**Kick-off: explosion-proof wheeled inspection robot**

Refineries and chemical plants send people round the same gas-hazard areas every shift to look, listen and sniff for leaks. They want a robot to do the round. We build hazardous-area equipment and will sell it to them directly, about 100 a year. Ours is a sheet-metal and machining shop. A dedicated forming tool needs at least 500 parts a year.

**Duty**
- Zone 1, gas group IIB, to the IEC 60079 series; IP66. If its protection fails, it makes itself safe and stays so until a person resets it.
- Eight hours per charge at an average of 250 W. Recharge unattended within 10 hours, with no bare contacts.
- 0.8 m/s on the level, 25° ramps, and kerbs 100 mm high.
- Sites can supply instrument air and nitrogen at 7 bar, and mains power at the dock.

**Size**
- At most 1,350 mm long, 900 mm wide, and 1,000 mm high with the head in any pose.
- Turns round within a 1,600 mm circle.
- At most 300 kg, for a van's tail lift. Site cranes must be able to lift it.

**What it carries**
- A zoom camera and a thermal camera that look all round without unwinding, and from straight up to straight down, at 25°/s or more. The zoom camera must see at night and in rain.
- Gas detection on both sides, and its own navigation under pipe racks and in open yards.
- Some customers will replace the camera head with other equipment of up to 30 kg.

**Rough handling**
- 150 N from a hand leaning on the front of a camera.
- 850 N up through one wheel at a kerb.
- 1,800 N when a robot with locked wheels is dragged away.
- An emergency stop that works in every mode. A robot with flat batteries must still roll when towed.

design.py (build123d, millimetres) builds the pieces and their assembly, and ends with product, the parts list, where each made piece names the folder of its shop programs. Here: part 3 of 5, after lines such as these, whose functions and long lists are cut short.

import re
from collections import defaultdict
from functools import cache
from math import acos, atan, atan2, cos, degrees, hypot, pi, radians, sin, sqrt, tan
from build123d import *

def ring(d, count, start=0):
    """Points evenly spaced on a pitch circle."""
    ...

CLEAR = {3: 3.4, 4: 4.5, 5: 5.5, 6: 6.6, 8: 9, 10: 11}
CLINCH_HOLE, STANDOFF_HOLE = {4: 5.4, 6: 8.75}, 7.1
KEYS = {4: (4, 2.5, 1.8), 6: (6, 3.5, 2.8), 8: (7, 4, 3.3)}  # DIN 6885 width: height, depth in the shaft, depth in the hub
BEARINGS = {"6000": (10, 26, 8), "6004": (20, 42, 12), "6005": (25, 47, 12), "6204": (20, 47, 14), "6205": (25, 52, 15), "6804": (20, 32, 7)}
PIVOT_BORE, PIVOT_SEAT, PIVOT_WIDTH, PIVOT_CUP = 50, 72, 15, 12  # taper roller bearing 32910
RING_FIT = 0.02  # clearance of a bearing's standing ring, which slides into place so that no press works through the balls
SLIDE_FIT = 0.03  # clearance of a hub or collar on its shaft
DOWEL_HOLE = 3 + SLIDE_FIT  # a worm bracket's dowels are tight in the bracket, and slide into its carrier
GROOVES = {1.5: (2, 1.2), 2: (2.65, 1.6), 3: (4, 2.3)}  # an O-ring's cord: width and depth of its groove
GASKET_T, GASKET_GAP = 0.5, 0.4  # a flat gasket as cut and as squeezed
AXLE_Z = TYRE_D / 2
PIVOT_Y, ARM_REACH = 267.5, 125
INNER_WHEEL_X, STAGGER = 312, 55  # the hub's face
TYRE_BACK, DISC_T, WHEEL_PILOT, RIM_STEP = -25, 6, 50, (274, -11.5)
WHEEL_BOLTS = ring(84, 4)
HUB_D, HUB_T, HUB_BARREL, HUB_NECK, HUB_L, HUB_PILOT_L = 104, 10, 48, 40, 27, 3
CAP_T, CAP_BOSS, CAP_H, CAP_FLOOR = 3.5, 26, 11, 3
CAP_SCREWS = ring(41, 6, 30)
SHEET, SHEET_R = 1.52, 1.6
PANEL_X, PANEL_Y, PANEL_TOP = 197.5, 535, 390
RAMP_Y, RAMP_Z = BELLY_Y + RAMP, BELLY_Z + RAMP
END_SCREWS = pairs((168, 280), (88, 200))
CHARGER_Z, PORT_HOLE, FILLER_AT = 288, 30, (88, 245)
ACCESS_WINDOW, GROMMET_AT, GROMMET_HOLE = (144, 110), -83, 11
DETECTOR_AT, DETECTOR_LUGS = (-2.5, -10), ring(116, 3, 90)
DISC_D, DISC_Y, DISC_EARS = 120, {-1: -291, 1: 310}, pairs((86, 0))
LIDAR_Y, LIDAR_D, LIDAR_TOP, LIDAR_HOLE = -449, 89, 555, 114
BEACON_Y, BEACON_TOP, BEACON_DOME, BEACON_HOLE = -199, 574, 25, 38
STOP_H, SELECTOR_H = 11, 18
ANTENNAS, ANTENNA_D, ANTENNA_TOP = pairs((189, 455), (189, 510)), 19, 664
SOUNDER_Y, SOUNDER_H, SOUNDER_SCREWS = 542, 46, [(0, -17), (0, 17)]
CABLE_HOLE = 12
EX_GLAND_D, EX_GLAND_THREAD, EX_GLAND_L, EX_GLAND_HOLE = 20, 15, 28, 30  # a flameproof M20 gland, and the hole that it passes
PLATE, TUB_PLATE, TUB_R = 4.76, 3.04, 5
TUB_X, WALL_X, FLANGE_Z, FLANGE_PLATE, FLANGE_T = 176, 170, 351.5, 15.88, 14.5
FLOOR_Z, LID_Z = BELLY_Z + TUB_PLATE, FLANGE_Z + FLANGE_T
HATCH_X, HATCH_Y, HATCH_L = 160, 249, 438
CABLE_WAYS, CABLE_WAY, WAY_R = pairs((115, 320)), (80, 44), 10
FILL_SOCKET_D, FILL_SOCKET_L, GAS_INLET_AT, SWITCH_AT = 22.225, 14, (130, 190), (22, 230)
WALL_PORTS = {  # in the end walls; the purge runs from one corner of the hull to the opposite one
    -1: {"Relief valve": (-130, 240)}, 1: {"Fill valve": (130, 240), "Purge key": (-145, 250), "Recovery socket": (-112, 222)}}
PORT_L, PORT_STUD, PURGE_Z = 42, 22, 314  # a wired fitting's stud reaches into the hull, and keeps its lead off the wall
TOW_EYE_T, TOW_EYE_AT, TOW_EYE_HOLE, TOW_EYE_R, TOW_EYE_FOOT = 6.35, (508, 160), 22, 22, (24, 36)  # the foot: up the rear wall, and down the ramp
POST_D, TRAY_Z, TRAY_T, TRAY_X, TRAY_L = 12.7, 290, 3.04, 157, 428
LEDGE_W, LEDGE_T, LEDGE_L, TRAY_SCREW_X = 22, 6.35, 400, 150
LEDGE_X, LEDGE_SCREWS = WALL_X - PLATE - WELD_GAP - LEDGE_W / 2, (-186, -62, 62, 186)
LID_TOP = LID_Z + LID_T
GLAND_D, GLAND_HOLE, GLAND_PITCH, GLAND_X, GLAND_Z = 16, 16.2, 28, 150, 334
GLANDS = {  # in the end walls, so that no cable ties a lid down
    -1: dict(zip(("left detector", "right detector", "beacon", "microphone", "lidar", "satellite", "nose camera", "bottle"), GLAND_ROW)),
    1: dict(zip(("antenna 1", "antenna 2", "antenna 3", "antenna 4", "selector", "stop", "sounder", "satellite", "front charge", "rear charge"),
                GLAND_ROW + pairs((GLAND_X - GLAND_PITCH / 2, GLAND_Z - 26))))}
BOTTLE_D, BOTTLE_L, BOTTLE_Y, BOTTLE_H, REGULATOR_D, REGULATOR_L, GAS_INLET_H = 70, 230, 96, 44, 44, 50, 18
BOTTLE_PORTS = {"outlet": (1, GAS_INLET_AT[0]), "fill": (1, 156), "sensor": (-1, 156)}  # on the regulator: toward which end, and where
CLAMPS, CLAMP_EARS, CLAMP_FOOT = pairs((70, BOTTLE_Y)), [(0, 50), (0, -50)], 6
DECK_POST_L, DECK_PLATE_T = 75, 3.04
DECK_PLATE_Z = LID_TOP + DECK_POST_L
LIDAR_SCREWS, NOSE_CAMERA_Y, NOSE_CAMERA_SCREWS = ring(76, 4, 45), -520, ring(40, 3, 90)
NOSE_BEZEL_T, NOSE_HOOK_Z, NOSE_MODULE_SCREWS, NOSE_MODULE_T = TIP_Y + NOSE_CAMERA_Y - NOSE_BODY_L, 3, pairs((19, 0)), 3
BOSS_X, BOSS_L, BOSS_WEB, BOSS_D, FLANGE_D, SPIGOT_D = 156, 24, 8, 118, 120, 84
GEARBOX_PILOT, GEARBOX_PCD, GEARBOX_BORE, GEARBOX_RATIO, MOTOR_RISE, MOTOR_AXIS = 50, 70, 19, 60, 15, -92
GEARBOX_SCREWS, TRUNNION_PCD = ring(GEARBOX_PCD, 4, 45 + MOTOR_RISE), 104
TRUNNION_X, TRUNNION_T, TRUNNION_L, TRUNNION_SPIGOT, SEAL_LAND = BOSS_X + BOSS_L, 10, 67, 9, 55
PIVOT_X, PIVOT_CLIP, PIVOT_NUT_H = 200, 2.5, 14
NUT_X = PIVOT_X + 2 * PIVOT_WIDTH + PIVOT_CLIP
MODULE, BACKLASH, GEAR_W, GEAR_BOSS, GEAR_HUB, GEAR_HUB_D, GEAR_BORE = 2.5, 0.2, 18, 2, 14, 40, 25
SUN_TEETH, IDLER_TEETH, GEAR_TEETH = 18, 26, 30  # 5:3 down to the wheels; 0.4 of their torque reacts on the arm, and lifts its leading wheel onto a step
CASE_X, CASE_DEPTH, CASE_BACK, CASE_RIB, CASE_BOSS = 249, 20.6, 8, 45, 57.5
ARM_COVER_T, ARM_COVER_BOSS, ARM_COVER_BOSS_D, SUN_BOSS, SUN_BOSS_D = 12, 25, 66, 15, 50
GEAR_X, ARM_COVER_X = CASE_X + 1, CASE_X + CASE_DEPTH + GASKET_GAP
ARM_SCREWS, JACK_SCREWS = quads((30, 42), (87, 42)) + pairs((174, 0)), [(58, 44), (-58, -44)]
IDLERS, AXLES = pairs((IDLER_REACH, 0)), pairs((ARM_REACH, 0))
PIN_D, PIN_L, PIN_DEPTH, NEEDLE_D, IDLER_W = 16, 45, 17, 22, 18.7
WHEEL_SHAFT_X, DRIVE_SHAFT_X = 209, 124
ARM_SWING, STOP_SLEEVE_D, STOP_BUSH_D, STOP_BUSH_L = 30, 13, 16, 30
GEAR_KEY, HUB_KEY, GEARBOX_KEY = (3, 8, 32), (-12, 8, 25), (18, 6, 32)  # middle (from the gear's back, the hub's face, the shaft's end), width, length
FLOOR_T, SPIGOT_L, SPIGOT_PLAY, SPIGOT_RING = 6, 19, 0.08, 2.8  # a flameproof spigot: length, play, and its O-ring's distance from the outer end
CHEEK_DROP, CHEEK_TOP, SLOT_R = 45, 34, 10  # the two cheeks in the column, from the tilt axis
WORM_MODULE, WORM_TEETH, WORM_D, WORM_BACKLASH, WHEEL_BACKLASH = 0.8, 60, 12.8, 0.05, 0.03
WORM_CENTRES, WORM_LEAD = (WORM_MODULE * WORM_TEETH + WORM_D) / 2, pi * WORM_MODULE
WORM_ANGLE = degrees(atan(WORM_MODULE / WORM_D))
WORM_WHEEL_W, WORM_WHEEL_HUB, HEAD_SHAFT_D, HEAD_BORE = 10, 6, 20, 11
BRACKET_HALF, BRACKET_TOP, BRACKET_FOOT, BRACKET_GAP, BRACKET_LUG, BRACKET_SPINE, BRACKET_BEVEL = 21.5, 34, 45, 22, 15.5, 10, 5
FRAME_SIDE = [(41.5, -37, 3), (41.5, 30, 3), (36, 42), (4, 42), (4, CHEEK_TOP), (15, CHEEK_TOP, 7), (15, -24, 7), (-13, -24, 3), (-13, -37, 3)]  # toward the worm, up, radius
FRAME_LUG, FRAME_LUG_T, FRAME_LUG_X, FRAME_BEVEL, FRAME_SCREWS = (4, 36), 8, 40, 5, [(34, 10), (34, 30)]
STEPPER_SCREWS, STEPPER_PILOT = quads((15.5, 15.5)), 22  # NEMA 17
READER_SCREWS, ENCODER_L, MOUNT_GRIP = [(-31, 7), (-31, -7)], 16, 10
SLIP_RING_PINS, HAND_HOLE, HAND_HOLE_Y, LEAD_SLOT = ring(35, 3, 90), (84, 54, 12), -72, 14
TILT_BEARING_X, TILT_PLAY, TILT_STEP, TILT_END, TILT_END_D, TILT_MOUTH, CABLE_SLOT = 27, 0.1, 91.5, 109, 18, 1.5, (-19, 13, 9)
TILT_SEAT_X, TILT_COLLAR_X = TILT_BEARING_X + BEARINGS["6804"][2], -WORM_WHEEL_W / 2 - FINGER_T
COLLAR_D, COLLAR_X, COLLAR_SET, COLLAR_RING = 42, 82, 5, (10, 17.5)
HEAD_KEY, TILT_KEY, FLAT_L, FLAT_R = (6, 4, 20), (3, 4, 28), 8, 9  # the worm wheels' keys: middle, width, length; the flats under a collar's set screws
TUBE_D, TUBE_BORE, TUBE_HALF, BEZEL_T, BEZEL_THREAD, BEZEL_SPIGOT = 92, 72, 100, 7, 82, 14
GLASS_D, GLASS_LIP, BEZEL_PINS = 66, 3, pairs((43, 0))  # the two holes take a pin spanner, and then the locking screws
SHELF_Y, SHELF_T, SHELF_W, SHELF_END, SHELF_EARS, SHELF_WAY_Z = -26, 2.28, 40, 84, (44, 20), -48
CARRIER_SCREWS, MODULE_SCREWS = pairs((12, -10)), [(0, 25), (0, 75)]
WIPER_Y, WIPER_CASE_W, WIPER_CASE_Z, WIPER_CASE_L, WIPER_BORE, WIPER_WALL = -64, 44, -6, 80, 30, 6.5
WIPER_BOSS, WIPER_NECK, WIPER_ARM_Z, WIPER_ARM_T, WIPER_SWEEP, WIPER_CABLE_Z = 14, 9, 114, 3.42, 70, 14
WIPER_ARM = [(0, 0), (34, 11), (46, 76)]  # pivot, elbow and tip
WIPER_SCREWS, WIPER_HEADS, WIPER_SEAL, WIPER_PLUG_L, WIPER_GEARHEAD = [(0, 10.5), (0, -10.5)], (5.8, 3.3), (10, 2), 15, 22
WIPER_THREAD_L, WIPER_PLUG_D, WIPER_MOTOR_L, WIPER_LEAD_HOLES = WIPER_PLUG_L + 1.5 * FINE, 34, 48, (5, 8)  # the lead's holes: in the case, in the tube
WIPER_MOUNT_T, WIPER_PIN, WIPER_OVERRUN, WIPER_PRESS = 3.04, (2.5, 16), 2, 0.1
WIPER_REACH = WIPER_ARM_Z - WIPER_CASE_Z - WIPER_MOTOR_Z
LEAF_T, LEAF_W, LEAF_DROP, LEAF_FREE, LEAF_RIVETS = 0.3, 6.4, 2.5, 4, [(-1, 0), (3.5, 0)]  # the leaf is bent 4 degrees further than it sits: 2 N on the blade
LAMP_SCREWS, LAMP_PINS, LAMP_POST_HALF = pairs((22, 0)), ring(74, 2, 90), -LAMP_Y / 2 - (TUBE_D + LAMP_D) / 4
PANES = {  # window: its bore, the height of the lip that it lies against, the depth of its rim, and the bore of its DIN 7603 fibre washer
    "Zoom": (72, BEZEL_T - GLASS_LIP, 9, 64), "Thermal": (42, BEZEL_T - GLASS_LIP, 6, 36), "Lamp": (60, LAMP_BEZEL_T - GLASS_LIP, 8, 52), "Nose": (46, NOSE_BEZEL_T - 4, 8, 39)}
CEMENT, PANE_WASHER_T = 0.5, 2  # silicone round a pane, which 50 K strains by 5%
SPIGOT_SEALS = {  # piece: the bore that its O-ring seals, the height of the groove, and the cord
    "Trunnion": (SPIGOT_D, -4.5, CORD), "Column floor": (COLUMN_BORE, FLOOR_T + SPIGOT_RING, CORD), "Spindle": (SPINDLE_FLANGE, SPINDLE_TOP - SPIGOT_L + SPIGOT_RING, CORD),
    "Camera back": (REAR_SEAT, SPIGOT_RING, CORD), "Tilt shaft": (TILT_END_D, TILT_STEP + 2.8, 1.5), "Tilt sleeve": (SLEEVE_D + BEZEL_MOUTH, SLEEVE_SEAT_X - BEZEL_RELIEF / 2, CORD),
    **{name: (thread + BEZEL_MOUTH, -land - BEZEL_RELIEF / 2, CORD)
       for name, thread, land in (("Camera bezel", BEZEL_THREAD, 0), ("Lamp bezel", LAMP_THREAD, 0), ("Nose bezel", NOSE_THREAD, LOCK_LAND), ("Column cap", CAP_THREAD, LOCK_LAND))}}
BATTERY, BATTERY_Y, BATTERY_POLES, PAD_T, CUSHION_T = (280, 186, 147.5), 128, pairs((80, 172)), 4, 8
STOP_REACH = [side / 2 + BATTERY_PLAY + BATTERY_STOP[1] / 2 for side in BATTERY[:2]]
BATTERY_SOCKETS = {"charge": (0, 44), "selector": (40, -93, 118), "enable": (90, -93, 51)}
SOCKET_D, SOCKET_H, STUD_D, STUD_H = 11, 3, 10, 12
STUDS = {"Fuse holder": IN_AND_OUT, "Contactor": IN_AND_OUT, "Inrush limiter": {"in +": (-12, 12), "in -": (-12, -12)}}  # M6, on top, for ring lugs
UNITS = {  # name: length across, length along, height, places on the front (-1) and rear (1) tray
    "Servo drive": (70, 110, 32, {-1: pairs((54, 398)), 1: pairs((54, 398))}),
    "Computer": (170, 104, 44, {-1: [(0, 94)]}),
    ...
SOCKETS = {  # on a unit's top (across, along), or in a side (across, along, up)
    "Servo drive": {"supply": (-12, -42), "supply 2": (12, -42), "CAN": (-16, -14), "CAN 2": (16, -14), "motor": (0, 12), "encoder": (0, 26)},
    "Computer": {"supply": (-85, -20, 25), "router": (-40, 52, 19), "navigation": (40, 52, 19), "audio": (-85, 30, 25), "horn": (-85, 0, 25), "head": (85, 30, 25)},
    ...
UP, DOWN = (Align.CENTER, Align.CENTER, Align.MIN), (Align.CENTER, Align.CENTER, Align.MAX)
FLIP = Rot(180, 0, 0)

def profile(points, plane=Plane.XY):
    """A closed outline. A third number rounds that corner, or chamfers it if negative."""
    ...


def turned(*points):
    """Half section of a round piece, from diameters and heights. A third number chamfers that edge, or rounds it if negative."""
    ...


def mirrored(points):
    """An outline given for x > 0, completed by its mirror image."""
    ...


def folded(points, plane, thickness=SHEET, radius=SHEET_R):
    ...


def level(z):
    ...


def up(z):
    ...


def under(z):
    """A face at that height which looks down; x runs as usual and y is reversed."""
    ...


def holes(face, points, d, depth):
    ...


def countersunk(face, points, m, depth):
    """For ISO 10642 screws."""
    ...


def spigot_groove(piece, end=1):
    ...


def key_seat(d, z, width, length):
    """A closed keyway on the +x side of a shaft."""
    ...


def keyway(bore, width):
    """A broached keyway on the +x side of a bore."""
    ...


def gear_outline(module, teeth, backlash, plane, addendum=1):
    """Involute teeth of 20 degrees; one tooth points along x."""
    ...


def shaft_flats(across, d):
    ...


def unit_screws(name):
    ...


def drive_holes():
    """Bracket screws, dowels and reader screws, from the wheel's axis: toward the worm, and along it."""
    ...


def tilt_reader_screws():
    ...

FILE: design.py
def make_tilt_frame():
    """Carries worm unit and encoder reader into the column from above; z is the tilt axis. It slides under its two screws to take out the backlash."""
    (screws, dowels, _), (start, end), back = drive_holes(), FRAME_LUG, TILT_BEARING_X
    with BuildPart() as frame:
        extrude(profile(FRAME_SIDE, level(BRACKET_HALF)), amount=back - BRACKET_HALF, dir=(0, 0, 1))
        with Locations((start, CHEEK_TOP, BRACKET_HALF)):
            Box(end - start, FRAME_LUG_T, FRAME_LUG_X - BRACKET_HALF, align=Align.MIN)
        chamfer(frame.edges().filter_by(Axis.Y).group_by(Axis.Z)[-1].sort_by(Axis.X)[-1], FRAME_BEVEL)  # clears the cap's spigot
        countersunk(level(back), screws, 4, back - BRACKET_HALF)
        countersunk(level(back), tilt_reader_screws(), 3, back - BRACKET_HALF)
        holes(level(back), dowels, DOWEL_HOLE, back - BRACKET_HALF)
        holes(Plane.ZX.offset(CHEEK_TOP + FRAME_LUG_T), FRAME_SCREWS, CLEAR[5], FRAME_LUG_T)
    return frame.part

def make_tilt_shaft():
    """Hollow: the camera cables enter by the slot in its collar and leave at both ends. Outside the bearings' seats it is a little thinner."""
    land, tip = HEAD_SHAFT_D - SLIDE_FIT, TILT_END_D - SLIDE_FIT
    end = [(HEAD_SHAFT_D, TILT_SEAT_X), (land, TILT_SEAT_X), (land, TILT_STEP, 0.3), (tip, TILT_STEP), (tip, TILT_END, 0.6), (HEAD_BORE, TILT_END, TILT_MOUTH)]
    with BuildPart() as shaft:
        revolve(turned(*[(p[0], -p[1], *p[2:]) for p in reversed(end)], (HEAD_SHAFT_D, -TILT_BEARING_X), (25, -TILT_BEARING_X, 0.3), (25, TILT_COLLAR_X, 0.3),
                       (HEAD_SHAFT_D, TILT_COLLAR_X), *end), Axis.Z)
        key_seat(HEAD_SHAFT_D, *TILT_KEY)
        for side in (1, -1):
            spigot_groove("Tilt shaft", side)
            with Locations(*[Rot(0, 0, turn) * Pos(HEAD_SHAFT_D / 2 + FLAT_R, 0, side * (COLLAR_X + COLLAR_SET)) for turn in (0, -90)]):
                Box(HEAD_SHAFT_D, HEAD_SHAFT_D, FLAT_L, mode=Mode.SUBTRACT)
        with BuildSketch(Plane.YZ):
            with Locations((0, CABLE_SLOT[0])):
                SlotOverall(*CABLE_SLOT[1:], rotation=90)
        extrude(amount=-HEAD_SHAFT_D, mode=Mode.SUBTRACT)
    return shaft.part


def make_camera_carrier():
    """A shelf that stands out from the camera's back."""
    back = SPIGOT_L - TUBE_HALF
    with BuildPart() as carrier:
        line = [(back, 0), (back, SHELF_Y - SHELF_T), (SHELF_END, SHELF_Y - SHELF_T)]
        extrude(folded(line, Plane.ZY, SHELF_T, 2.5), amount=SHELF_W / 2, both=True)
        with Locations((0, SHELF_Y - SHELF_T / 2, SHELF_END)):
            Box(SHELF_EARS[0], SHELF_T, SHELF_EARS[1], align=DOWN)
        holes(under(back), [(x, -y) for x, y in CARRIER_SCREWS], CLEAR[4], SHELF_T)
        holes(Plane.ZX.offset(SHELF_Y), [(z, x) for x, z in MODULE_SCREWS], CLEAR[3], SHELF_T)
        holes(Plane.ZX.offset(SHELF_Y), [(SHELF_WAY_Z, 0)], CABLE_HOLE, SHELF_T)
    return carrier.part


# ======== Bought parts
def socket(across, top, depth):
    with BuildSketch(level(top)) as hexagon:
        RegularPolygon(across / 2, 6, major_radius=False)
    extrude(hexagon.sketch, amount=-depth, mode=Mode.SUBTRACT)


def hexagon(across, bottom, height):
    with BuildSketch(level(bottom)) as outline:
        RegularPolygon(across / 2, 6, major_radius=False)
    extrude(outline.sketch, amount=height)


def shank(m, length):
    return [(0, -length), (m, -length, 0.1 * m)]


def make_cap_screw(m, length):
    head, key = {3: (5.5, 2.5), 4: (7, 3), 5: (8.5, 4), 6: (10, 5), 8: (13, 6)}[m]
    with BuildPart() as screw:
        revolve(turned(*shank(m, length), (m, 0), (head, 0), (head, m, 0.09 * m), (0, m)), Axis.Z)
        socket(key, m, 0.55 * m)
    return screw.part


def make_button_screw(m, length):
    head, height, key = {3: (5.7, 1.65, 2), 4: (7.6, 2.2, 2.5), 5: (9.5, 2.75, 3), 6: (10.5, 3.3, 4)}[m]
    with BuildPart() as screw:
        revolve(turned(*shank(m, length), (m, 0), (head, 0), (head, 0.15 * height), (0.8 * head, 0.65 * height), (1.25 * key, height), (0, height)), Axis.Z)
        socket(key, height, 0.6 * height)
    return screw.part


def make_countersunk_screw(m, length):
    with BuildPart() as screw:
        revolve(turned(*shank(m, length), (m, -0.62 * m), (2.24 * m, 0), (0, 0)), Axis.Z)
        socket({3: 2, 4: 2.5}[m], 0, 0.44 * m)
    return screw.part


def make_pan_screw(m, length):
    with BuildPart() as screw:
        revolve(turned(*shank(m, length), (m, 0), (2 * m, 0), (2 * m, 0.35 * m), (1.7 * m, 0.62 * m), (1.2 * m, 0.775 * m), (0, 0.775 * m)), Axis.Z)
        with Locations(up(0.775 * m) * Rot(0, 0, 0), up(0.775 * m) * Rot(0, 0, 90)):
            Box(1.1 * m, 0.25 * m, 0.5 * m, align=DOWN, mode=Mode.SUBTRACT)
    return screw.part


def make_rivet(d, grip):
    with BuildPart() as rivet:
        revolve(turned((0, -grip - 0.6 * d), (1.75 * d, -grip - 0.6 * d, -0.55 * d), (1.75 * d, -grip), (d, -grip), (d, 0), (1.75 * d, 0), (1.75 * d, 0.6 * d, -0.55 * d), (0, 0.6 * d)), Axis.Z)
    return rivet.part


def make_set_screw(m, length):
    with BuildPart() as screw:
        revolve(turned(*shank(m, length), (m, 0), (0, 0)), Axis.Z)
        socket(m / 2, 0, 0.5 * m)
    return screw.part


def make_wheel_bolt():
    with BuildPart() as bolt:
        revolve(turned(*shank(10, 18), (10, 0), (0, 0)), Axis.Z)
        hexagon(16, 0, 6.4)
        revolve(turned((16, 6.4), (19, 5.5), (19, 6.4)), Axis.Z, mode=Mode.SUBTRACT)
    return bolt.part


def make_ring(bore, d, height, edge=0):
    """Washers, spacers and plain rings."""
    with BuildPart() as washer:
        revolve(turned((bore, 0), (d, 0, edge), (d, height, edge), (bore, height)), Axis.Z)
    return washer.part


def make_pin(d, length):
    return make_ring(0, d, length, min(0.1 * d, 1))


def make_nut(m, across, height):
    with BuildPart() as nut:
        hexagon(across, 0, height)
        holes(level(height), [(0, 0)], m, height)
    return nut.part


def make_dome_nut():
    with BuildPart() as nut:
        hexagon(7, 0, 3.2)
        revolve(turned((0, 0), (6.5, 0), (6.5, 8, -3.2), (0, 8)), Axis.Z)
        holes(under(0), [(0, 0)], 4, 5.5)
    return nut.part


def make_clinch_nut(m):
    d, height = {4: (7.9, 2), 6: (11.1, 4.1)}[m]
    with BuildPart() as nut:
        revolve(turned((m, -0.9), (CLINCH_HOLE[m], -0.9), (CLINCH_HOLE[m], 0), (d, 0), (d, height), (m, height)), Axis.Z)
    return nut.part


def make_standoff(m, across, length, stud):
    with BuildPart() as standoff:
        hexagon(across, 0, length)
        revolve(turned(*shank(m, stud), (m, 0), (0, 0)), Axis.Z)
        holes(level(length), [(0, 0)], m, min(length - 2, 2.5 * m))
    return standoff.part


def make_key(width, length):
    """Lies as in a shaft along z, on the floor of its keyway at x = 0."""
    with BuildPart() as key:
        with BuildSketch(Plane.YZ):
            SlotOverall(length, width, rotation=90)
        extrude(amount=KEYS[width][0])
    return key.part


def make_circlip(bore, d, thickness, lugs):
    """A sprung ring with its gap toward -y; lugs is the circle that its plier holes lie on."""
    with BuildPart() as clip:
        with BuildSketch():
            Circle(d / 2)
            Circle(bore / 2, mode=Mode.SUBTRACT)
            eyes = [(x, y) for x, y in ring(lugs, 2, 256)[:1] + ring(lugs, 2, 284)[:1]]
            with Locations(*eyes):
                Circle((d - bore) / 3.2)
                Circle((d - bore) / 8, mode=Mode.SUBTRACT)
            Rectangle(d / 12, d, align=(Align.CENTER, Align.MAX), mode=Mode.SUBTRACT)
        extrude(amount=thickness)
    return clip.part


def make_inner_ring(number):
    bore, d, width = BEARINGS[number]
    with BuildPart() as inner:
        revolve(turned((bore, 0, 0.3), (bore + 0.32 * (d - bore), 0), (bore + 0.32 * (d - bore), width), (bore, width, 0.3)), Axis.Z)
    return inner.part


def make_outer_ring(number):
    """With its balls and seals, which lie a little below the faces."""
    bore, d, width = BEARINGS[number]
    inner, lip = bore + 0.32 * (d - bore) + 0.1, d - 0.3 * (d - bore)
    with BuildPart() as outer:
        revolve(turned((inner, 0.4), (lip, 0.4), (lip, 0), (d, 0, 0.3), (d, width, 0.3), (lip, width), (lip, width - 0.4), (inner, width - 0.4)), Axis.Z)
    return outer.part


def make_pivot_cup():
    with BuildPart() as cup:
        revolve(turned((63, 0), (PIVOT_SEAT, 0, 0.5), (PIVOT_SEAT, PIVOT_CUP), (68.5, PIVOT_CUP)), Axis.Z)
    return cup.part


def make_pivot_cone():
    """Inner ring with its rollers and cage."""
    with BuildPart() as cone:
        revolve(turned((PIVOT_BORE, 0), (55, 0), (55, 1.2), (63.5, 1.2), (68.45, PIVOT_CUP), (60, PIVOT_CUP + 1), (60, PIVOT_WIDTH), (PIVOT_BORE, PIVOT_WIDTH, 0.5)), Axis.Z)
    return cone.part


def make_pivot_nut():
    with BuildPart() as nut:
        revolve(turned((PIVOT_BORE, 0), (61, 0), (70, 2.5), (70, 10.5, 0.5), (62, 10.5), (62, PIVOT_NUT_H, -2), (PIVOT_BORE, PIVOT_NUT_H)), Axis.Z)
        with PolarLocations(35, 4):
            Box(5, 6, 2 * PIVOT_NUT_H, mode=Mode.SUBTRACT)
    return nut.part


def make_lip_seal(shaft, d, width=7):
    """Its closed face is on z = 0, toward the weather."""
    room = d - shaft
    with BuildPart() as seal:
        revolve(turned((shaft + 0.3 * room, 0), (d, 0, 0.4), (d, width), (d - 0.25 * room, width), (d - 0.25 * room, 0.3 * width), (shaft + 0.5 * room, 0.3 * width),
                       (shaft + 0.5 * room, 0.9 * width), (shaft + 0.2 * room, 0.9 * width), (shaft, 0.75 * width), (shaft, 0.65 * width)), Axis.Z)
    return seal.part


def make_gland():
    with BuildPart() as gland:
        hexagon(18, 0, 5)
        revolve(turned((0, -8), (GLAND_D, -8, 0.8), (GLAND_D, 21, -3), (0, 21)), Axis.Z)
        hexagon(18, 9, 7)
        holes(level(21), [(0, 0)], 6.2, 29)
    return gland.part


def make_gas_fitting(across, d, height, stud=8):
    """A valve or pressure switch with an M16 stud."""
    with BuildPart() as fitting:
        add(make_panel_body(GLAND_D, d, height, stud))
        hexagon(across, 0, 7)
    return fitting.part


def make_relief_valve():
    """The gas passes its hollow stud, beside the flow sensor's lead, and leaves through the sintered cap."""
    with BuildPart() as valve:
        add(make_gas_fitting(22, 20, 12, PORT_STUD))
        revolve(turned((0, 12), (32, 12, 1), (32, 36, 2), (0, 36)), Axis.Z)
        holes(under(-PORT_STUD), [(0, 0)], 11, PORT_STUD + 12)
    return valve.part


def make_purge_key():
    with BuildPart() as switch:
        add(make_gas_fitting(22, 20, PORT_L, PORT_STUD))
        with Locations(up(PORT_L)):
            Box(2, 8, 12, align=DOWN, mode=Mode.SUBTRACT)
    return switch.part


def make_ex_gland():
    with BuildPart() as gland:
        hexagon(24, 0, 6)
        revolve(turned((0, -EX_GLAND_THREAD), (EX_GLAND_D, -EX_GLAND_THREAD, 1), (EX_GLAND_D, EX_GLAND_L, -3), (0, EX_GLAND_L)), Axis.Z)
        hexagon(24, 12, 12)
        holes(level(EX_GLAND_L), [(0, 0)], 6.2, EX_GLAND_L + EX_GLAND_THREAD)
    return gland.part


def bottle_port(name):
    end, z = BOTTLE_PORTS[name]
    return Plane((0, 0, z), z_dir=(end, 0, 0)).offset(REGULATOR_D / 2 + SOCKET_H).location


def make_nitrogen_bottle():
    """Lies along z, with its regulator at the upper end; outlet and filling port look toward +x, and the contents sensor's socket toward -x."""
    half, top = BOTTLE_L / 2, BOTTLE_L / 2 + 8 + REGULATOR_L
    with BuildPart() as bottle:
        revolve(turned((0, -half), (BOTTLE_D, -half, -10), (BOTTLE_D, half, -22), (24, half), (24, half + 8), (REGULATOR_D, half + 8, 2), (REGULATOR_D, top, 2), (0, top)), Axis.Z)
        with Locations(*[bottle_port(name) for name in BOTTLE_PORTS]):
            Cylinder(SOCKET_D / 2, 2 * SOCKET_H, align=DOWN)
    return bottle.part


def make_bottle_filler():
    """Stands in the rear panel, with the gauge's dial outward and the filling nipple hanging down."""
    with BuildPart() as filler:
        add(make_gas_fitting(22, 20, 22))
        revolve(turned((0, 22), (40, 22, 1), (40, 38, 1), (35, 38), (35, 37), (0, 37)), Axis.Z)
        with Locations(Plane((0, 0, 14), z_dir=(0, -1, 0))):
            Cylinder(5, 34, align=UP)
    return filler.part


def make_bottle_clamp():
    """Stands on z = 0, with its bore along x."""
    with BuildPart() as clamp:
        Box(20, 2 * CLAMP_EARS[0][1] + 16, CLAMP_FOOT, align=UP)
        with BuildSketch(Plane.YZ):
            with Locations((0, BOTTLE_H)):
                Circle(BOTTLE_D / 2 + 4)
                Rectangle(BOTTLE_D / 2, BOTTLE_H, align=(Align.CENTER, Align.MAX))
                Circle(BOTTLE_D / 2, mode=Mode.SUBTRACT)
        extrude(amount=10, both=True)
        holes(level(CLAMP_FOOT), CLAMP_EARS, CLEAR[6], CLAMP_FOOT)
    return clamp.part


def make_edge_trim():
    """A rubber channel round a cable way; z = 0 is the middle of the bulkhead."""
    width, height = CABLE_WAY
    with BuildPart() as trim:
        for grow, half, mode in ((3, PLATE / 2 + 1.5, Mode.ADD), (4, PLATE / 2, Mode.SUBTRACT), (0, PLATE / 2, Mode.ADD), (-1.5, PLATE, Mode.SUBTRACT)):
            with BuildSketch():
                RectangleRounded(width + 2 * grow, height + 2 * grow, WAY_R + grow)
            extrude(amount=half, both=True, mode=mode)
    return trim.part


def make_plug():
    """Threaded blanking plug of the wiper case."""
    with BuildPart() as plug:
        revolve(turned((0, -WIPER_PLUG_L), (WIPER_BORE, -WIPER_PLUG_L, 1), (WIPER_BORE, 0), (WIPER_PLUG_D, 0), (WIPER_PLUG_D, 2.5, 0.5), (0, 2.5)), Axis.Z)
        socket(10, 2.5, 6)
    return plug.part


def make_grommet():
    with BuildPart() as grommet:
        revolve(turned((0, -2), (16, -2, 0.5), (16, 0), (GROMMET_HOLE, 0), (GROMMET_HOLE, SHEET), (17, SHEET), (17, SHEET + 2.5, -1.2), (7, SHEET + 2.5), (6, 0), (0, 0)), Axis.Z)
    return grommet.part


def make_glass(window):
    bore, _, rim, _ = PANES[window]
    return make_ring(0, bore - 2 * CEMENT, rim, 0.3)


def make_zoom_glass():
    """Stepped, so that the wiper meets it flush with the bezel."""
    bore, _, rim, _ = PANES["Zoom"]
    d, step, top = bore - 2 * CEMENT, GLASS_D - 2 * CEMENT, rim + GLASS_LIP
    with BuildPart() as glass:
        revolve(turned((0, 0), (d, 0, 0.3), (d, rim), (step, rim), (step, top), (0, top)), Axis.Z)
    return glass.part


def make_pane_washer(window):
    return make_ring(PANES[window][3], PANES[window][0], PANE_WASHER_T)


def make_wiper_blade():
    """A rubber lip in a thin backing, along the outer leg of the arm; x runs along it and z = 0 is its back. The lip presses on the glass."""
    length = hypot(WIPER_ARM[2][0] - WIPER_ARM[1][0], WIPER_ARM[2][1] - WIPER_ARM[1][1])
    depth = WIPER_ARM_Z - LEAF_DROP - LEAF_T - TUBE_HALF - BEZEL_T + WIPER_PRESS
    with BuildPart() as blade:
        extrude(profile(mirrored([(3, 0), (3, -1.5), (1, -1.5), (0.3, -depth)]), Plane.YZ), amount=length, dir=(1, 0, 0))
    return blade.part


def make_lidar_base():
    with BuildPart() as base:
        revolve(turned((0, 0), (106, 0), (106, 7), (LIDAR_D + 2, 14), (0, 14)), Axis.Z)
        holes(under(0), LIDAR_SCREWS, 4, 9)
    return base.part


def make_lidar_hood():
    with BuildPart() as hood:
        height = LIDAR_TOP - DECK_PLATE_Z - DECK_PLATE_T
        revolve(turned((0, 14), (LIDAR_D, 14), (LIDAR_D, height, -1.5), (0, height)), Axis.Z)
    return hood.part


def make_flush_disc():
    """A flat radome that stands in a hole of the sheet; z = 0 is the sheet's outside."""
    with BuildPart() as disc:
        revolve(turned((0, -22), (DISC_D - 16, -22), (DISC_D, -10), (DISC_D, 0, 0.5), (0, 0)), Axis.Z)
        with BuildSketch(level(-SHEET)):
            SlotCenterToCenter(2 * DISC_EARS[0][0], 18)
        extrude(amount=-9)
        holes(level(-SHEET), DISC_EARS, 4, 8)
    return disc.part


def make_detector_body():
    """Round flameproof case on three lugs, with two plugged entries and the sensor head pointing down. The lead comes in by a third entry in its back."""
    with BuildPart() as body:
        revolve(turned((0, 0), (68, 0), (68, 62), (76, 62), (76, 70), (0, 70)), Axis.Z)
        with BuildSketch():
            for x, y in DETECTOR_LUGS:
                with Locations(Pos(x, y) * Rot(0, 0, degrees(atan2(y, x)))):
                    Circle(8)
                    Polygon((-28, -15), (2, -7.5), (2, 7.5), (-28, 15), align=None)
        extrude(amount=10)
        holes(level(10), DETECTOR_LUGS, CLEAR[6], 10)
        for angle in (30, 150):
            entry = Plane((0, 0, 21), (0, 0, 1), (cos(radians(angle)), sin(radians(angle)), 0))
            with Locations(entry):
                Cylinder(14, 46, align=UP)
                Cylinder(11, 52, align=UP)
            with BuildSketch(entry.offset(52)):
                RegularPolygon(17, 6)
            extrude(amount=10)
        with Locations((0, -46, 19)):
            Box(35, 30, 33)
        with Locations(Plane.XZ.offset(60)):
            with Locations((0, 19)):
                Cylinder(15, 33, align=UP)
        holes(under(0), [(0, 0)], EX_GLAND_D, EX_GLAND_THREAD + 10)
    return body.part


def make_detector_lid():
    with BuildPart() as lid:
        revolve(turned((0, 70), (84, 70), (84, 72), (68, 80), (0, 80)), Axis.Z)
    return lid.part


def make_sounder():
    """Stands on its foot at z = 0, with its mouth toward +y."""
    with BuildPart() as sounder:
        horn = [(0, -65), (17, -65, -1), (17, -44), (33, -44, -1), (33, 25, 8), (45.5, 25, -1), (45.5, 56, -1), (41, 56), (14, 28), (0, 28)]
        revolve(profile(horn, level(SOUNDER_H)), Axis((0, 0, SOUNDER_H), (0, 1, 0)))
        Box(36, 54, 20, align=UP)
        holes(under(0), SOUNDER_SCREWS, 5, 11)
    return sounder.part


def make_panel_body(thread, d, height, below, edge=1):
    """A body that stands on a plate at z = 0, with a threaded neck through it."""
    with BuildPart() as body:
        revolve(turned(*shank(thread, below), (thread, 0), (d, 0), (d, height, edge), (0, height)), Axis.Z)
    return body.part


def make_switch_body(d, height):
    """22 mm panel switch with its potted contact block."""
    with BuildPart() as body:
        add(make_panel_body(22, d, height, 14))
        with Locations((0, 0, -14)):
            Box(15, 15, 30, align=DOWN)
    return body.part


def make_microphone():
    """A rim round a sunk sintered disc."""
    with BuildPart() as microphone:
        add(make_panel_body(20, 30, 2, 28))
        holes(level(2), [(0, 0)], 22, 0.6)
    return microphone.part


def make_antenna():
    return make_panel_body(12, ANTENNA_D, ANTENNA_TOP - DECK_PLATE_Z - DECK_PLATE_T, 14)


def make_beacon_stem():
    return make_panel_body(16, 28, BEACON_TOP - BEACON_DOME - DECK_PLATE_Z - DECK_PLATE_T, 12)


def make_stop_mushroom():
    with BuildPart() as mushroom:
        revolve(up(STOP_H) * turned((0, 0), (28, 0), (28, 12), (40, 14), (40, 21, -3), (20, 23), (0, 23)), Axis.Z)
    return mushroom.part


def make_selector_knob():
    with BuildPart() as knob:
        with Locations(up(SELECTOR_H)):
            Cylinder(10, 3, align=UP)
        extrude(up(SELECTOR_H) * profile([(-9.5, 3), (9.5, 3), (8.5, 15, 2), (-8.5, 13, 2)], Plane.XZ), amount=3, both=True)
    return knob.part


def make_beacon_dome():
    with BuildPart() as dome:
        top = BEACON_TOP - DECK_PLATE_Z - DECK_PLATE_T
        revolve(turned((0, top - BEACON_DOME), (28, top - BEACON_DOME), (27, top, -11), (0, top)), Axis.Z)
    return dome.part


def make_antenna_socket():
    with BuildPart() as nut:
        revolve(turned((12, DECK_PLATE_T), (15.09, DECK_PLATE_T, 0.3), (15.09, 0), (19, 0), (19, -10, 0.5), (12, -10)), Axis.Z)
    return nut.part


MOTOR_SHAFT = Axis((0, 0, MOTOR_AXIS), (1, 0, 0))


def make_gearbox():
    """Planetary stages behind the flange at z = 0, then the bevel head; the motor lies along x."""
    with BuildPart() as gearbox:
        revolve(turned((0, -54), (80, -54), (80, 0, 1), (GEARBOX_PILOT - 0.03, 0), (GEARBOX_PILOT - 0.03, 3, 0.5), (35.1, 3), (35.1, -38.1), (0, -38.1)), Axis.Z)
        with BuildSketch(level(-54)):
            RectangleRounded(76, 76, 8)
        extrude(amount=-76)
        with BuildSketch(Plane.YZ.offset(38)):
            with Locations((0, MOTOR_AXIS)):
                RectangleRounded(62, 62, 6)
        extrude(amount=22)
        holes(level(0), ring(GEARBOX_PCD, 4, 45), 6, 14)
        holes(level(0), [(0, 0)], 16.1, -MOTOR_AXIS)
        holes(level(-72), [(0, 0)], 52, 34)
        holes(Plane.YZ.offset(60), [(0, MOTOR_AXIS)], 14.1, 60)
    return gearbox.part


def make_servo_motor():
    """60 mm frame, with brake and encoder at its back and one socket block on its side."""
    with BuildPart() as motor:
        for start, length, size, corner in ((60, 10, 60, 5), (70, 72, 58, 12), (142, 32, 60, 5), (174, 21, 52, 20)):
            with BuildSketch(Plane.YZ.offset(start)):
                with Locations((0, MOTOR_AXIS)):
                    RectangleRounded(size, size, corner)
            extrude(amount=length)
        with Locations((158, 0, -62)):
            Box(30, 24, 22, align=UP)
        revolve(rotor_section((50, 7.05), (77, 7.05), (77, 15.5), (135, 15.5), (135, 6.05), (155.8, 6.05), (155.8, 24), (160.2, 24), (160.2, 5), (182, 5), (182, 16), (185, 16)),
                MOTOR_SHAFT, mode=Mode.SUBTRACT)
    return motor.part


def rotor_section(*steps):
    return profile([(steps[0][0], 0), *steps, (steps[-1][0], 0)], level(MOTOR_AXIS))


def make_servo_rotor():
    """Pinion, shaft, magnets, brake disc and encoder disc."""
    with BuildPart() as rotor:
        revolve(rotor_section((10, 7), (22, 11), (22, 7), (78, 7), (78, 15), (134, 15), (134, 6), (156, 6), (156, 23), (160, 23), (160, 4), (183, 4), (183, 15), (184, 15)), MOTOR_SHAFT)
    return rotor.part


def make_gearbox_output():
    with BuildPart() as output:
        revolve(turned((0, -80), (44, -80), (48, -73), (16, -73), (16, -38), (35, -38), (35, 3), (GEARBOX_BORE, 3, 0.5), (GEARBOX_BORE, -34), (0, -34)), Axis.Z)
        with Locations((0, 0, -34)):
            Box(GEARBOX_BORE / 2 + KEYS[6][2], 6, 40, align=(Align.MIN, Align.CENTER, Align.MIN), mode=Mode.SUBTRACT)
    return output.part


def make_stepper():
    with BuildPart() as stepper:
        for top, length, corner in ((0, 8, 4.5), (-8, 31, 6), (-39, 9, 4.5)):
            extrude(profile(mirrored([(21.15, -21.15, -corner), (21.15, 21.15, -corner)]), level(top)), amount=length, dir=(0, 0, -1))
        Cylinder(STEPPER_PILOT / 2, 2, align=UP)
        with Locations((0, -23, -43)):
            Box(16, 6, 8)
        holes(level(2), [(0, 0)], 5.04, 44)
        holes(level(0), STEPPER_SCREWS, 3, 4.5)
    return stepper.part


def make_stepper_shaft():
    with BuildPart() as shaft:
        revolve(turned((0, -41.9), (5, -41.9), (5, 24, 0.3), (0, 24)), Axis.Z)
        with Locations((0, 2, 9)):
            Box(5, 1, 15, align=(Align.CENTER, Align.MIN, Align.MIN), mode=Mode.SUBTRACT)
    return shaft.part


def make_worm_wheel():
    """Throated: tips and roots wrap the worm, so that the teeth meet along lines. z = 0 is their middle; the flanks are plain helices"""
    half, top, bore = WORM_WHEEL_W / 2, WORM_WHEEL_W / 2 + WORM_WHEEL_HUB, HEAD_SHAFT_D + RING_FIT
    twist = degrees(WORM_WHEEL_W * tan(radians(WORM_ANGLE)) / (WORM_MODULE * WORM_TEETH / 2))
    teeth = gear_outline(WORM_MODULE, WORM_TEETH, WHEEL_BACKLASH, level(-half).rotated((0, 0, -twist / 2)), 1.4)
    with BuildPart() as core:
        Cylinder(WORM_MODULE * (WORM_TEETH / 2 + 1.3), WORM_WHEEL_W)
        Torus(WORM_CENTRES, WORM_D / 2 + 1.2 * WORM_MODULE, mode=Mode.SUBTRACT)
    with BuildPart() as wheel:
        add(Solid.extrude_linear_with_rotation(teeth.face(), (0, 0, 0), (0, 0, WORM_WHEEL_W), twist))
        Torus(WORM_CENTRES, WORM_D / 2 - WORM_MODULE, mode=Mode.SUBTRACT)
        add(core.part)
        Cylinder(15, top, align=UP)
        revolve(turned((0, -half), (bore + 1, -half), (bore, 0.5 - half), (bore, top - 0.5), (bore + 1, top), (0, top)), Axis.Z, mode=Mode.SUBTRACT)
        keyway(HEAD_SHAFT_D, 4)
    return wheel.part


def make_encoder_ring():
    bore = HEAD_SHAFT_D + RING_FIT
    with BuildPart() as encoder:
        revolve(turned((bore, 0, 0.3), (27.5, 0), (27.5, 2.5), (38, 2.5), (38, 8.5), (27.5, 8.5), (27.5, ENCODER_L), (bore, ENCODER_L, 0.3)), Axis.Z)
        keyway(HEAD_SHAFT_D, 4)
    return encoder.part


def make_encoder_reader():
    """Hangs under z = 0, beside the ring on the z axis."""
    with BuildPart() as reader:
        with Locations((-26.9, 0, 0)):
            Box(15.2, 22, 8, align=DOWN)
        holes(level(0), READER_SCREWS, 3, 7.5)
    return reader.part


def make_slip_ring():
    with BuildPart() as stator:
        revolve(turned((0, 0), (44, 0), (44, 2.5), (22, 2.5), (22, 34, 1), (10.05, 34), (10.05, 10), (0, 10)), Axis.Z)
        holes(level(2.5), SLIP_RING_PINS, CLEAR[3], 2.5)
    return stator.part


def make_slip_ring_rotor():
    with BuildPart() as rotor:
        revolve(turned((0, 10.1), (10, 10.1), (10, 35), (HEAD_BORE - 0.1, 35), (HEAD_BORE - 0.1, 52, 0.8), (0, 52)), Axis.Z)
    return rotor.part


def make_wiper_motor():
    with BuildPart() as motor:
        revolve(turned((0, -WIPER_MOTOR_L), (24.4, -WIPER_MOTOR_L, 1), (24.4, -WIPER_GEARHEAD), (27, -WIPER_GEARHEAD), (27, 0, 0.3), (6.04, 0), (6.04, -12), (0, -12)), Axis.Z)
        with Locations((0, -3, -WIPER_MOTOR_L)):
            Box(12, 6, 5, align=DOWN)  # side-entry socket
        holes(level(0), WIPER_SCREWS, 3, 5)
    return motor.part


def wiper_pin():
    """On the shaft, where the cross pin's middle is; z runs along the pin."""
    return Pos(0, 0, WIPER_MOUNT_T / 2) * Rot(0, 0, -WIPER_SWEEP / 2) * Plane.YZ.location


def make_wiper_shaft():
    """The gear motor's long shaft, with a cross hole, two flats and a threaded tip."""
    tip = WIPER_REACH + WIPER_ARM_T + 5.5
    with BuildPart() as shaft:
        revolve(turned((0, -11.9), (5.98, -11.9), (5.98, WIPER_REACH), (4, WIPER_REACH), (4, tip, 0.4), (0, tip)), Axis.Z)
        extrude(up(WIPER_REACH) * shaft_flats(4, 5.98), amount=WIPER_ARM_T - 0.2)
        holes(wiper_pin() * up(4), [(0, 0)], WIPER_PIN[0], 8)
    return shaft.part


def camera_module(width, height, start, length, lens, reach):
    """Sits on the carrier's shelf, in the camera's coordinates."""
    with BuildPart() as module:
        with BuildSketch(level(start)):
            with Locations((0, SHELF_Y + height / 2)):
                RectangleRounded(width, height, 5)
        extrude(amount=length)
        revolve(turned((0, start + length), (lens, start + length), (lens, reach), (lens - 5, reach), (lens - 9, reach - 3), (0, reach - 1.5)), Axis.Z)
        holes(Plane((0, SHELF_Y, 0), (1, 0, 0), (0, -1, 0)), MODULE_SCREWS, 3, 5)
    return module.part


def make_zoom_block():
    return camera_module(48, 52, 8, 74, 44, 92)


def make_thermal_core():
    return camera_module(42, 47, 15, 66, 34, 95)


def make_board_camera():
    """Its flange lies on the floor of the nose camera's body, with its socket in the hollow over the gland."""
    with BuildPart() as camera:
        revolve(turned((0, 10), (22, 10), (22, 0), (46, 0), (46, NOSE_MODULE_T), (28, NOSE_MODULE_T), (28, 31, 1), (22, 31), (22, 47), (17, 47), (15, 45), (0, 46)), Axis.Z)
        holes(level(NOSE_MODULE_T), NOSE_MODULE_SCREWS, CLEAR[3], NOSE_MODULE_T)
    return camera.part


def make_lamp_module():
    with BuildPart() as module:
        Cylinder(28, 2, align=UP)
        revolve(turned((0, 2), (16, 2), (36, 18), (0, 18)), Axis.Z)
        holes(level(2), LAMP_SCREWS, CLEAR[3], 2)
    return module.part


def socket_on(size, across, along, height=None):
    """The mouth of a socket in the top or a side of a case of that size; z points out."""
    if height is None:
        return Pos(across, along, size[2] + SOCKET_H)
    out = (across / abs(across), 0, 0) if abs(across) == size[0] / 2 else (0, along / abs(along), 0)
    return Plane((across, along, height), z_dir=out).offset(SOCKET_H).location


def sockets(size, places):
    with Locations(*[socket_on(size, *at) for at in places.values()]):
        Cylinder(SOCKET_D / 2, SOCKET_H + 4, align=DOWN)


def make_battery():
    """Stands on z = 0 about its middle; both poles are on top, and a handle spans the well between them."""
    with BuildPart() as battery:
        with BuildSketch():
            RectangleRounded(*BATTERY[:2], 6)
        extrude(amount=BATTERY[2])
        with Locations((0, 0, BATTERY[2])):
            Box(120, 76, 40, align=DOWN, mode=Mode.SUBTRACT)
            Box(120, 20, 10, align=DOWN)
        with Locations(*[(x, y - BATTERY_Y, BATTERY[2]) for x, y in BATTERY_POLES]):
            Cylinder(8, 12, align=UP)
        sockets(BATTERY, BATTERY_SOCKETS)
    return battery.part


def make_unit(name):
    """A cased unit with its sockets and studs, screwed from below."""
    across, along, height, _ = UNITS[name]
    with BuildPart() as unit:
        with BuildSketch():
            RectangleRounded(across, along, 2)
        extrude(amount=height)
        if name in STUDS:
            with Locations(*[(x, y, height) for x, y in STUDS[name].values()]):
                Cylinder(STUD_D / 2, STUD_H, align=UP)
        else:
            with Locations((0, 0, height)):
                with GridLocations(12, 0, int(across / 12) - 2, 1):
                    Box(6, along - 30, 3, align=DOWN, mode=Mode.SUBTRACT)  # cooling ribs
        sockets(UNITS[name], SOCKETS[name])
        holes(under(0), [(x, -y) for x, y in unit_screws(name)], 4, 7)
    return unit.part


def make_face_seal(ring_size, cord):
    """An O-ring laid in its groove, with its cord still round."""
    groove = GROOVES[cord]
    with BuildSketch(level(groove[1] - cord / 2)) as track:
        RectangleRounded(*ring_size)
    with BuildPart() as seal:
        with BuildSketch(Plane.XZ):
            with Locations((ring_size[0] / 2, groove[1] - cord / 2)):
                Circle(cord / 2)
        sweep(path=track.wire())
    return seal.part


def make_o_ring(bore, cord, z):
    with BuildPart() as seal:
        with Locations((0, 0, z)):
            Torus((bore + cord) / 2, cord / 2)
    return seal.part


def make_spigot_seal(piece):
    """An O-ring stretched into its groove, with its cord still round."""
    bore, z, cord = SPIGOT_SEALS[piece]
    return make_o_ring(bore - 2 * GROOVES[cord][1], cord, z)


# ======== Putting it together: every copy with its place, its body, what it is joined to and the way it goes in
# Every screw goes in with medium threadlocker, and the clamped faces along each wheel shaft with flange sealant. Gear rooms and worms are greased for life.
PLACES, BODIES, JOINS = defaultdict(list), defaultdict(list), []
JOINTS, STOPS, COUPLES, DRIVES, ROAD_WHEELS = [], [], [], [], []
WORLD, BOTH_ENDS = Location(), (Rot(0, 0, 180), Location())
SCREWS = {"Cap screw": "ISO4762", "Button screw": "ISO7380", "Countersunk screw": "ISO10642", "Pan screw": "ISO7045", "Set screw": "ISO4026", "Wheel bolt": "ISO4017"}


def rounded(vector):
    return [round(v, 4) + 0 for v in vector]


def point(frame, *at):
    return rounded((frame * Pos(*at)).position) if at else rounded(frame.position)


def heading(frame, way=(0, 0, 1)):
    return rounded((frame * Pos(*way)).position - frame.position)


def axes(origin, x, z):
    return Plane(origin, x, z).location


def spots(frame, points, z=0):
    return [frame * Pos(x, y, z) for x, y in points]

def join(copies, others, how):
    """Each copy to the other of the same rank, or all to a single one."""
    count = max(len(copies), len(others))
    JOINS.extend([copies[k % len(copies)], others[k % len(others)], how] for k in range(count))


def hinge(name, on, frame, **words):
    JOINTS.append({"name": name, "type": "hinge", "on": on, "moves": name, "at": point(frame), "axis": heading(frame), **words})


def copy(name, place, body):
    PLACES[name].append(place)
    BODIES[body].append(f"{name}-{len(PLACES[name])}")
    return BODIES[body][-1]


class Bench:
    """The steps that build one group. A way runs from the piece's place outward: a length along its own z, a move, or several moves."""

    def __init__(self, name, body="hull"):
        self.name, self.body, self.steps = name, body, []

    def step(self, copies, frame, way):
        moves = way if isinstance(way, list) else [way if isinstance(way, tuple) else (0, 0, way)]
        path = [heading(frame, move) for move in moves]
        length = round(Vector(path[0]).length, 2)
        words = {"path": path} if len(path) > 1 else {"from": rounded(Vector(path[0]) / length), "travel": length}
        return {"put": copies, **words}

    def put(self, name, places, way=40, body=None, frame=None, **joins):
        places = places if isinstance(places, list) else [places]
        copies, steps = [copy(name, place, body or self.body) for place in places], []
        for one, place in zip(copies, places):
            step = self.step([one], frame or place, way)
            alike = [s for s in steps if {**s, "put": [one]} == step]
            alike[0]["put"].append(one) if alike else steps.append(step)
        self.steps += steps
        for how, others in joins.items():
            join(copies, others, how)
        return copies

    def screws(self, kind, m, length, places, **words):
        return self.put(f"{kind} M{m}x{length}", places, length + 5, **words)

    def unit(self, parts, place, way=40, frame=None):
        """The parts of one bought unit, each on its own body, go in together."""
        copies = [copy(name, place, body or self.body) for name, body in parts.items()]
        self.steps.append(self.step(copies, frame or place, way))
        return [[one] for one in copies]

    def bearing(self, number, place, shaft, housing, way=30):
        return self.unit({f"Bearing {number} inner ring": shaft, f"Bearing {number} outer ring": housing}, place, way)

    def key(self, place, d, width, length, way=(10, 0, 0), body=None):
        return self.put(f"Key {width}x{length}", place * Pos(d / 2 - KEYS[width][1], 0, 0), way, body)

    def add(self, group, frame, way):
        self.steps += [{"group": group.name, "steps": group.steps}, self.step([f"@{group.name}"], frame, way)]


def corner_frame(side, end):
    """On a pivot's axis in the middle of the robot: z points outward, and x to the rear."""
    return axes((0, end * PIVOT_Y, AXLE_Z), (0, 1, 0), (side, 0, 0))


def motor_frame(side, end):
    return axes((side * BOSS_X, end * PIVOT_Y, AXLE_Z), (0, end * cos(radians(MOTOR_RISE)), sin(radians(MOTOR_RISE))), (side, 0, 0))


CORNERS = {f"{lengthwise} {across}": (side, end) for across, side in (("left", 1), ("right", -1)) for lengthwise, end in (("front", -1), ("rear", 1))}
PRESSURE_SWITCH = axes((WALL_X - PLATE, *SWITCH_AT), (0, 0, 1), (-1, 0, 0))
BOTTLE = axes((0, BOTTLE_Y, LID_TOP + BOTTLE_H), (0, 1, 0), (1, 0, 0))
FILLER = axes((FILLER_AT[0], PANEL_Y, FILLER_AT[1]), (-1, 0, 0), (0, 1, 0))
PURGE_CONTROLLER = axes((0, -PLATE / 2, PURGE_Z), (1, 0, 0), (0, -1, 0))
PORTS = {name: axes((x, end * RAMP_Y, z), (1, 0, 0), (0, end, 0)) for end, ports in WALL_PORTS.items() for name, (x, z) in ports.items()}


def gland_frame(end, name):
    x, z = GLANDS[end][name]
    return axes((x, end * RAMP_Y, z), (0, 0, 1), (0, end, 0))


def build_hull(main):
    hull = Bench("hull weldment")
    tub = hull.put("Hull tub", WORLD)
    sides = hull.put("Hull side", [turn * Plane.YZ.offset(WALL_X - PLATE).location for turn in BOTH_ENDS[::-1]], (0, 230, 0), weld=tub)
    bulkhead = hull.put("Bulkhead", Plane.XZ.offset(-PLATE / 2).location, (0, 230, 0), weld=tub)
    join(sides, bulkhead, "weld")
    for side, end in CORNERS.values():
        hull.put("Drive boss", corner_frame(side, end) * up(BOSS_X) * Rot(0, 0, 0 if side == end else 60), weld=[sides[side < 0]])
    stops = [place for side in (1, -1) for place in (Pos(side * STOP_REACH[0], 0) * Rot(0, 0, 90), Pos(0, side * STOP_REACH[1]))]
    hull.put("Battery stop", [turn * Pos(0, BATTERY_Y, FLOOR_Z) * place for turn in BOTH_ENDS for place in stops], 230, weld=tub)
    for turn, wall in zip(BOTH_ENDS[::-1], sides):
        hull.put("Tray ledge", spots(turn, [(LEDGE_X, HATCH_Y), (LEDGE_X, -HATCH_Y)], TRAY_Z - LEDGE_T), 80, weld=[wall])
    hull.put("Panel post", [place for turn in BOTH_ENDS for place in spots(turn * Plane.XZ.location, END_SCREWS, RAMP_Y)], weld=tub)
    hull.put("Hull flange", up(FLANGE_Z), weld=tub + sides + bulkhead)
    hull.put("Fill socket", list(PORTS.values()), weld=tub)
    hull.put("Tow eye", Plane.YZ.offset(-TOW_EYE_T / 2).location, (40, 0, 0), weld=tub)
    main.steps += hull.steps
    for name, place in PORTS.items():
        main.put(name, place * up(FILL_SOCKET_L))
    main.put("Purge controller", PURGE_CONTROLLER, [(0, 0, 40), (0, 90, 0)])
    main.put("Button screw M4x10", [screw * FLIP for screw in spots(PURGE_CONTROLLER, unit_screws("Purge controller"), -PLATE)], [(0, 40, 0), (0, 0, 90)], frame=WORLD)
    main.put("Edge trim", spots(Plane.XZ.location, CABLE_WAYS), [(0, 0, 80), (0, 90, 0)], snap=bulkhead)
    for turn in BOTH_ENDS:
        main.put("Pressure switch", turn * PRESSURE_SWITCH, [(0, 0, 40), (0, 60, 0), (170, 0, 0)])
        main.put("Panel nut M16", turn * PRESSURE_SWITCH * up(-PLATE) * FLIP, 10)
    for end, glands in GLANDS.items():
        main.put("Cable gland", [gland_frame(end, name) for name in glands], 15)
        for name, (x, _) in glands.items():
            main.put("Panel nut M16", gland_frame(end, name) * up(-TUB_PLATE) * FLIP, [(0, -30 * end, 0), (-x / 5, 0, 0), (0, 0, 80)], frame=WORLD)


def fit_drive(main, corner):
    """Gearmotor from within, trunnion from without."""
    side, end = CORNERS[corner]
    frame, motor, drive = corner_frame(side, end), motor_frame(side, end), f"{corner} drive"
    case, stator = copy("Gearbox", motor, "hull"), copy("Servo motor", motor, "hull")
    rotor, output = copy("Servo rotor", motor, f"{corner} rotor"), copy("Gearbox output", frame * up(BOSS_X), drive)
    main.steps.append(main.step([case, stator, rotor, output], WORLD, [(-16 * side, 0, 0), (0, 0, 230)]))
    hinge(f"{corner} rotor", "hull", motor * Plane.YZ.location * Pos(0, MOTOR_AXIS, 100))
    COUPLES.append({"follows": f"{corner} rotor", "drive": drive, "ratio": GEARBOX_RATIO, "between": [rotor, output], "unit": True})
    main.screws("Cap screw", 6, 20, spots(motor, ring(GEARBOX_PCD, 4, 45), BOSS_WEB))
    bench, seat = Bench(f"{corner} trunnion"), frame * up(TRUNNION_X)
    trunnion = bench.put("Trunnion", seat)
    bench.put("Trunnion seal", seat, -10)
    bench.put("Flame bush", seat * up(-TRUNNION_SPIGOT), -35, press=trunnion)
    bench.put("Seal 28x40", seat * up(TRUNNION_L) * FLIP, -12, press=trunnion)
    main.add(bench, frame, 30)
    plain = ring(TRUNNION_PCD, 6)[::3]
    stops = [at for at in ring(TRUNNION_PCD, 6) if at not in plain]
    main.screws("Cap screw", 8, 20, spots(seat, plain, TRUNNION_T))
    bushes = [main.unit({"Stop sleeve": None, "Stop bush": None}, place)[1] for place in spots(seat, stops, TRUNNION_T)]
    main.screws("Cap screw", 8, 50, spots(seat, stops, TRUNNION_T + STOP_BUSH_L))
    # One motor drives both wheels of an arm, and they share its torque; it is listed on the outer wheel
    # 1.27 N m x 60 x 30/18 x 0.83 gives 105 N m; the drive's current limit sets the peak, and 5000 rpm the speed
    DRIVES.append({"joint": wheel_name(corner, -ARM_REACH), "by": [stator, rotor], "rated": 105, "peak": 160, "speed": 300, "brake": True})
    return bushes


def wheel_name(corner, along):
    return f"{corner} {'outer' if along < 0 else 'inner'} wheel"


def wheel_frame(corner, along):
    """At the hub's face."""
    side, end = CORNERS[corner]
    return corner_frame(side, end) * Pos(along, 0, INNER_WHEEL_X + STAGGER * (along < 0))


def fit_arm(main, corner, bushes):
    """Rings are pressed only on the bench, each by its own face; shafts and cover then slide in."""
    frame, arm, drive = corner_frame(*CORNERS[corner]), f"{corner} arm", f"{corner} drive"
    at = lambda x, along=0: frame * Pos(along, 0, x)
    bench, clip = Bench(f"{corner} arm case", arm), PIVOT_X + PIVOT_WIDTH
    case = bench.put("Arm case", at(CASE_X))
    bench.put("Bore circlip 72", at(clip), 60, snap=case)
    for place in (at(clip) * FLIP, at(clip + PIVOT_CLIP)):
        join(bench.unit({"Pivot bearing cone": "hull", "Pivot bearing cup": arm}, place, 55)[1], case, "press")
    bench.put("Seal 55x72", at(CASE_X - CASE_BOSS), -12, press=case)
    bench.put("Idler pin", spots(frame, IDLERS, CASE_X - PIN_DEPTH), 45, press=case)
    main.add(bench, frame, 70)
    main.put("Pivot nut", at(NUT_X), 50)
    hinge(arm, "hull", at(CASE_X), range=[-ARM_SWING, ARM_SWING], holds_by="load")  # the ground under its two wheels sets it
    STOPS.extend({"joint": arm, "at": sense * ARM_SWING, "between": case + bush} for sense, bush in zip((1, -1, 1, -1), bushes))

    idlers = {}
    for along, (middle, _) in zip((ARM_REACH, -ARM_REACH), IDLERS):
        idler = wheel_name(corner, along).replace("wheel", "idler")
        main.put("Thrust washer", at(CASE_X, middle), body=arm)
        bench = Bench(idler, idler)
        between = bench.put("Idler", at(GEAR_X + 0.15, middle) * Rot(0, 0, 180 / IDLER_TEETH))
        join(bench.unit({"Needle cage": arm, "Needle cup": idler}, at(GEAR_X + 1.5, middle), 25)[1], between, "press")
        main.add(bench, frame, 35)
        main.put("Thrust washer", at(ARM_COVER_X - 1, middle), 15, arm)
        hinge(idler, arm, at(GEAR_X, middle))
        idlers[along] = (idler, between, IDLER_TEETH)

    bench = Bench(f"{corner} drive shaft", drive)
    sun = bench.put("Drive shaft", at(DRIVE_SHAFT_X))
    bench.key(at(DRIVE_SHAFT_X + GEARBOX_KEY[0]), GEARBOX_BORE, *GEARBOX_KEY[1:])
    join(bench.bearing("6004", at(ARM_COVER_X), drive, arm, 15)[0], sun, "press")
    main.add(bench, frame, 160)
    hinge(drive, arm, at(GEAR_X))

    cover_bench = Bench(f"{corner} arm cover", arm)
    cover = cover_bench.put("Arm cover", at(ARM_COVER_X))
    for along in (-ARM_REACH, ARM_REACH):
        wheel = wheel_name(corner, along)
        bench = Bench(f"{wheel} shaft", wheel)
        shaft = bench.put("Long wheel shaft" if along < 0 else "Short wheel shaft", at(WHEEL_SHAFT_X, along))
        join(bench.bearing("6204", at(WHEEL_SHAFT_X, along), wheel, arm, -20)[0], shaft, "press")
        bench.key(at(GEAR_X + GEAR_KEY[0], along), GEAR_BORE, *GEAR_KEY[1:])
        gear = bench.put("Arm gear", at(GEAR_X, along), 140)
        join(bench.bearing("6205", at(ARM_COVER_X, along), wheel, arm, 110)[0], shaft, "press")
        main.add(bench, frame, 70)
        cover_bench.put("Seal 40x52", at(ARM_COVER_X + ARM_COVER_BOSS, along) * FLIP, -12, press=cover)
        hinge(wheel, arm, at(GEAR_X, along))
        train = [(wheel, gear, GEAR_TEETH), idlers[along], (drive, sun, SUN_TEETH)][::1 if along < 0 else -1]  # the outer wheel is the axis that the controller counts
        COUPLES.extend({"follows": b, "drive": a, "ratio": -a_teeth / b_teeth, "between": b_gear + a_gear} for (a, a_gear, a_teeth), (b, b_gear, b_teeth) in zip(train, train[1:]))
    main.put("Arm gasket", at(ARM_COVER_X - GASKET_T), 110, arm)
    main.add(cover_bench, frame, 110)
    main.screws("Cap screw", 5, 16, spots(frame, ARM_SCREWS, ARM_COVER_X + ARM_COVER_T - 5.5), body=arm)


def fit_wheel(main, corner, along):
    frame, wheel = wheel_frame(corner, along), wheel_name(corner, along)
    main.body = wheel
    if along < 0:
        main.put("Hub spacer", frame * up(-HUB_L - STAGGER), 90)
    main.key(frame * up(HUB_KEY[0]), GEAR_BORE, *HUB_KEY[1:], way=[(4.2, 0, 0), (0, 0, 30)])
    main.put("Hub", frame, 35)
    main.put("Hub cap", frame * up(HUB_PILOT_L), 10)
    main.screws("Countersunk screw", 3, 8, spots(frame, CAP_SCREWS, HUB_PILOT_L + CAP_T))
    main.put("Hub screw", frame * up(HUB_PILOT_L + CAP_FLOOR), 30)
    bench, turned_frame = Bench(wheel, wheel), frame * Rot(0, 0, 0 if CORNERS[corner][0] > 0 else 90)
    rim = bench.put("Wheel", turned_frame)
    tyre = bench.put("Tyre", turned_frame, 50, overmould=rim)
    main.add(bench, frame, 110)
    main.put("Wheel washer", spots(frame, WHEEL_BOLTS, DISC_T), 15)
    main.screws("Wheel bolt", 10, 18, spots(frame, WHEEL_BOLTS, DISC_T + 2))
    main.body = "hull"
    ROAD_WHEELS.append([wheel, *tyre])
